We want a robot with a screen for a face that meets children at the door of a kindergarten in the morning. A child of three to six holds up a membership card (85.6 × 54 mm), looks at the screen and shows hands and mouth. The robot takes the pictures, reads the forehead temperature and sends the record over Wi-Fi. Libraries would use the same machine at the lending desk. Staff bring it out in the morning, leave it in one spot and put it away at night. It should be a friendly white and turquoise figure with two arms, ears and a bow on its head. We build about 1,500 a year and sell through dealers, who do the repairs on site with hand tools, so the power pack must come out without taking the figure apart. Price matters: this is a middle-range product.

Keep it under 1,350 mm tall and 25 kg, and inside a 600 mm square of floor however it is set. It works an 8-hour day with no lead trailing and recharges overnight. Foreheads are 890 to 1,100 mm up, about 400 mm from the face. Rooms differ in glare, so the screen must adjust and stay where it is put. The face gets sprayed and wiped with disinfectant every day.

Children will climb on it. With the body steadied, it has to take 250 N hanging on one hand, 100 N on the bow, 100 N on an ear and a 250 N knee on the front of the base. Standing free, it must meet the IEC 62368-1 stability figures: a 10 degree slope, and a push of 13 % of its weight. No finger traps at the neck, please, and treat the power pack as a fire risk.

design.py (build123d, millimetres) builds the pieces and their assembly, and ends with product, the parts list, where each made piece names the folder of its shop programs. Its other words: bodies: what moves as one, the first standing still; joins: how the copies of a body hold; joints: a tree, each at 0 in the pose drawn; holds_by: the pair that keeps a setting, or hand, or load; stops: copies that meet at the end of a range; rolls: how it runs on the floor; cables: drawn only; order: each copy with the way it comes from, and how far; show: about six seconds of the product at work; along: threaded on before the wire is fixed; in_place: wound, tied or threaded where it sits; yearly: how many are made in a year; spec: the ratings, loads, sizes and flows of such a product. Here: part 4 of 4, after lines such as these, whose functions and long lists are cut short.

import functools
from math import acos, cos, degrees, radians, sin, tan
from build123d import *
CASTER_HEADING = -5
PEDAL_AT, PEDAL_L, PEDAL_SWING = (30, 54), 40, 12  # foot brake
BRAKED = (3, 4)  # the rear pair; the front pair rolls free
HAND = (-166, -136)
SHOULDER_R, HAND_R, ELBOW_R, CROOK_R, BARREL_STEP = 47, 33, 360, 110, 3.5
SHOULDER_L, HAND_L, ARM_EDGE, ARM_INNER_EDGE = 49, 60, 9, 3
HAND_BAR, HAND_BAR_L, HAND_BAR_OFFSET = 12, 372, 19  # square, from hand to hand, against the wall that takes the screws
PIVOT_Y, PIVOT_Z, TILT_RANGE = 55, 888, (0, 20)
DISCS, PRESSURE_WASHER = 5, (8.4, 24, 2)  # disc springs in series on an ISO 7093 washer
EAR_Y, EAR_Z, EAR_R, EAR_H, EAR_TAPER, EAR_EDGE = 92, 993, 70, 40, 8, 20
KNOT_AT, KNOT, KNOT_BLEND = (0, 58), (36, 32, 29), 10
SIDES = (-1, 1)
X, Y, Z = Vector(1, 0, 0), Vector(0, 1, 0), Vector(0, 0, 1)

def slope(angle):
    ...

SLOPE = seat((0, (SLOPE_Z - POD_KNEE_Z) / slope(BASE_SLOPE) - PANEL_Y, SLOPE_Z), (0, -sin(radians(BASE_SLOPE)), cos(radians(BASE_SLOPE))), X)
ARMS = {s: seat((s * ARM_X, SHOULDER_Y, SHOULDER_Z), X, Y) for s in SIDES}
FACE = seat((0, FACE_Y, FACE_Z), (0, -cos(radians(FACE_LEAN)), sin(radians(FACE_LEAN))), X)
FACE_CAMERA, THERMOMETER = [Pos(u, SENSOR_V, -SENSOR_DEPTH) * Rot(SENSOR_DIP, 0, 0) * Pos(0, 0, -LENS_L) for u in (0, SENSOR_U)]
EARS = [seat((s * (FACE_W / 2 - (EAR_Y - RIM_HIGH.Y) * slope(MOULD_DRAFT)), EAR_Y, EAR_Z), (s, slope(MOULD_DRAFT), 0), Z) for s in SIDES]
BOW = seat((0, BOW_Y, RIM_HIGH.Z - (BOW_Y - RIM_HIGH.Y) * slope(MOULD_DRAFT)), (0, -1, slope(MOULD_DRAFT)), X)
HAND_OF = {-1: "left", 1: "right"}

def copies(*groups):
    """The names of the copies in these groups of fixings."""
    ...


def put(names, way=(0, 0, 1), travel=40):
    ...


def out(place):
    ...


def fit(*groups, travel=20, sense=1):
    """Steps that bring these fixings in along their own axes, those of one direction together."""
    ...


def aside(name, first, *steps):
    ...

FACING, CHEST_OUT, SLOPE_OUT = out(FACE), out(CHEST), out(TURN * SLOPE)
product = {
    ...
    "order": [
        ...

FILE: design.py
        # electronics tray
        aside("tray", "Electronics tray-1", *fit("io standoffs", "audio standoffs", sense=-1), *fit("speaker nuts"), put(["Grommet-2", "Grommet-3"]), put(["IO board-1", "Audio board-1"], Y), *fit("io screws", "audio screws"),
              put(["Speaker-1", "Speaker-2"], Y), *fit("speaker screws"), put(["Speaker ring-1", "Speaker ring-2", "Cable clip-1", "Cable clip-2"], Y)),
        put("@tray", Y, 100),
        *fit("tray screws"),
        put("Cable clip-3", Y),
        # neck: the hinge is built and its friction set on the bench
        put("Neck grommet-1"),
        put("Neck collar-1"),
        *fit("collar screws"),
        *[aside(f"{hand} cheek", f"{hand.title()} head cheek-1", *fit(f"{hand} cheek nuts", travel=8)) for hand in HAND_OF.values()],
        aside("hinge", "Neck yoke-1", *fit("stop screws"), *fit("stop sleeves"), *fit("pivot pins", travel=29, sense=-1), *fit("inner friction washers", travel=30),
              *[put(f"@{hand} cheek", s * X) for s, hand in HAND_OF.items()],
              *[step for group in ("outer friction washers", "keyed washers", "stop nuts", "pressure washers") for step in fit(group, travel=30)],
              *[step for k in range(DISCS) for step in fit(f"disc springs {k}", sense=(-1) ** k)], *fit("pivot nuts")),
        put("@hinge", Z, 80),
        *fit("yoke screws"),
        # head
        aside("carrier", "Display carrier-1", *fit("carrier nuts"), *fit("main standoffs", sense=-1), *fit("sensor spacers"), *fit("spacer nuts"),
              put(["Display pad-1", "Display pad-2"], FACING)),
        aside("face", "Bezel-1", put("Infrared window-1", FACING), put("Glass tape-1", FACING), put("Cover glass-1", FACING),
              put(["Display-1", "Microphone-1", "Antenna-1"], -FACING), put("@carrier", -FACING), *fit("carrier screws"),
              put(["Camera-2", "Thermometer-1"], -out(FACE * FACE_CAMERA)), put("Main board-1", -FACING), *fit("main screws", "sensor screws")),
        put("@face", FACING, 100),
        *fit("vesa screws"),
        aside("bow plate", "Bow plate-1", *fit("bow nuts")),
        put("@bow plate"),
        *fit("bow plate screws"),
        *[aside(f"ear {k}", f"Ear cap-{k}", *fit(f"ear {k} inserts")) for k in (1, 2)],
        aside("housing", "Head housing-1", *[put(f"@ear {k}", out(ear)) for k, ear in enumerate(EARS, 1)], *fit("ear screws")),
        put("@housing", Y, 300),
        *fit("housing screws"),
        put("Bow bracket-1"),
        *fit("bow foot screws"),
        put("Bow front-1", out(BOW)),
        put("Bow back-1", -out(BOW)),
        *fit("bow screws", travel=55),
        # chest and arms
        aside("console", "Console-1", put(["Lamp window-1", "Card reader-1"], -CHEST_OUT), put(["Proximity sensor-1", "Eye glass-1"], CHEST_OUT), put("Sensor nut-1", -CHEST_OUT), put("Lamp board-1", -CHEST_OUT), *fit("lamp screws")),
        aside("liner", "Console liner-1", put(["Liner pad-1", "Liner pad-2"], CHEST_OUT), put("Camera-1", -CHEST_OUT), *fit("chest camera screws"), put("Lens sleeve-1", CHEST_OUT)),
        aside("torso front", "Torso front-1", put("@console", CHEST_OUT), put("@liner", -CHEST_OUT), *fit("liner screws", travel=30)),
        *[{"put": copies("torso blocks")[k::2], "path": [[0, -20, 0], [s * 160, 0, 0]]} for k, s in enumerate(SIDES)],
        put(["Seam rib-1", "Seam rib-2"], Y, 100),
        *fit("torso screws", travel=30),
        put("@torso front", -Y, 200),
        put("Hand bar-1", X, HAND_BAR_L),
        *[step for s, hand in HAND_OF.items() for step in (
            aside(f"{hand} arm", f"{hand.title()} arm-1", *fit(f"{hand} arm inserts"), put(f"{hand.title()} arm cover-1", s * X), *fit(f"{hand} arm screws", travel=70)),
            put(f"@{hand} arm", s * X, 80))],
        *fit("shoulder screws"),
        *fit("hand screws"),
        # the back goes on after the test run
        *fit("short spacers", "long spacers"),
        put("Torso back-1", Y, 150),
        *fit("back washers"),
        *fit("back screws"),
    ],
    "show": [
        {"move": {"roll": 450}, "seconds": 1.8},
        {"move": {f"swivel {k}": 90 - CASTER_HEADING for k in range(1, 5)}, "seconds": 0.9},
        {"move": {f"brake {k}": PEDAL_SWING for k in BRAKED}, "seconds": 0.4},
        {"move": {"head tilt": TILT_RANGE[1]}, "seconds": 1.1},
        {"move": {"head tilt": TILT_RANGE[0]}, "seconds": 1.2},
        {"light": True, "seconds": 0.8},
    ],
    "spec": {
        "grams": 19000,
        "size": [None, None, 1200],
        "volts": 12.8,
        "watts": 25,
        "run_hours": 8,
        # Loads for strength, with the body steadied: a child who hangs on one hand, a hand's full force on the bow and on an ear, and a knee on the sloping panel.
        "loads": [
            {"on": "Right arm-1", "newtons": 250, "way": [0, 0, -1], "at": list((ARMS[1] * Pos(HAND[0], HAND[1] + HAND_R - BARREL_STEP, -HAND_L / 2)).position)},
            {"on": "Bow front-1", "newtons": 100, "way": [0, 1, 0], "at": list((BOW * Pos(*KNOT_AT, KNOT[1])).position)},
            {"on": "Ear cap-2", "newtons": 100, "way": [0, 0, -1], "at": list((EARS[1] * Pos(EAR_R - EAR_H / 4 * slope(EAR_TAPER), 0, EAR_H / 4)).position)},
            {"on": "Front panel-1", "newtons": 250, "way": list(-out(SLOPE)), "at": list(SLOPE.position)},
        ],
    },
}
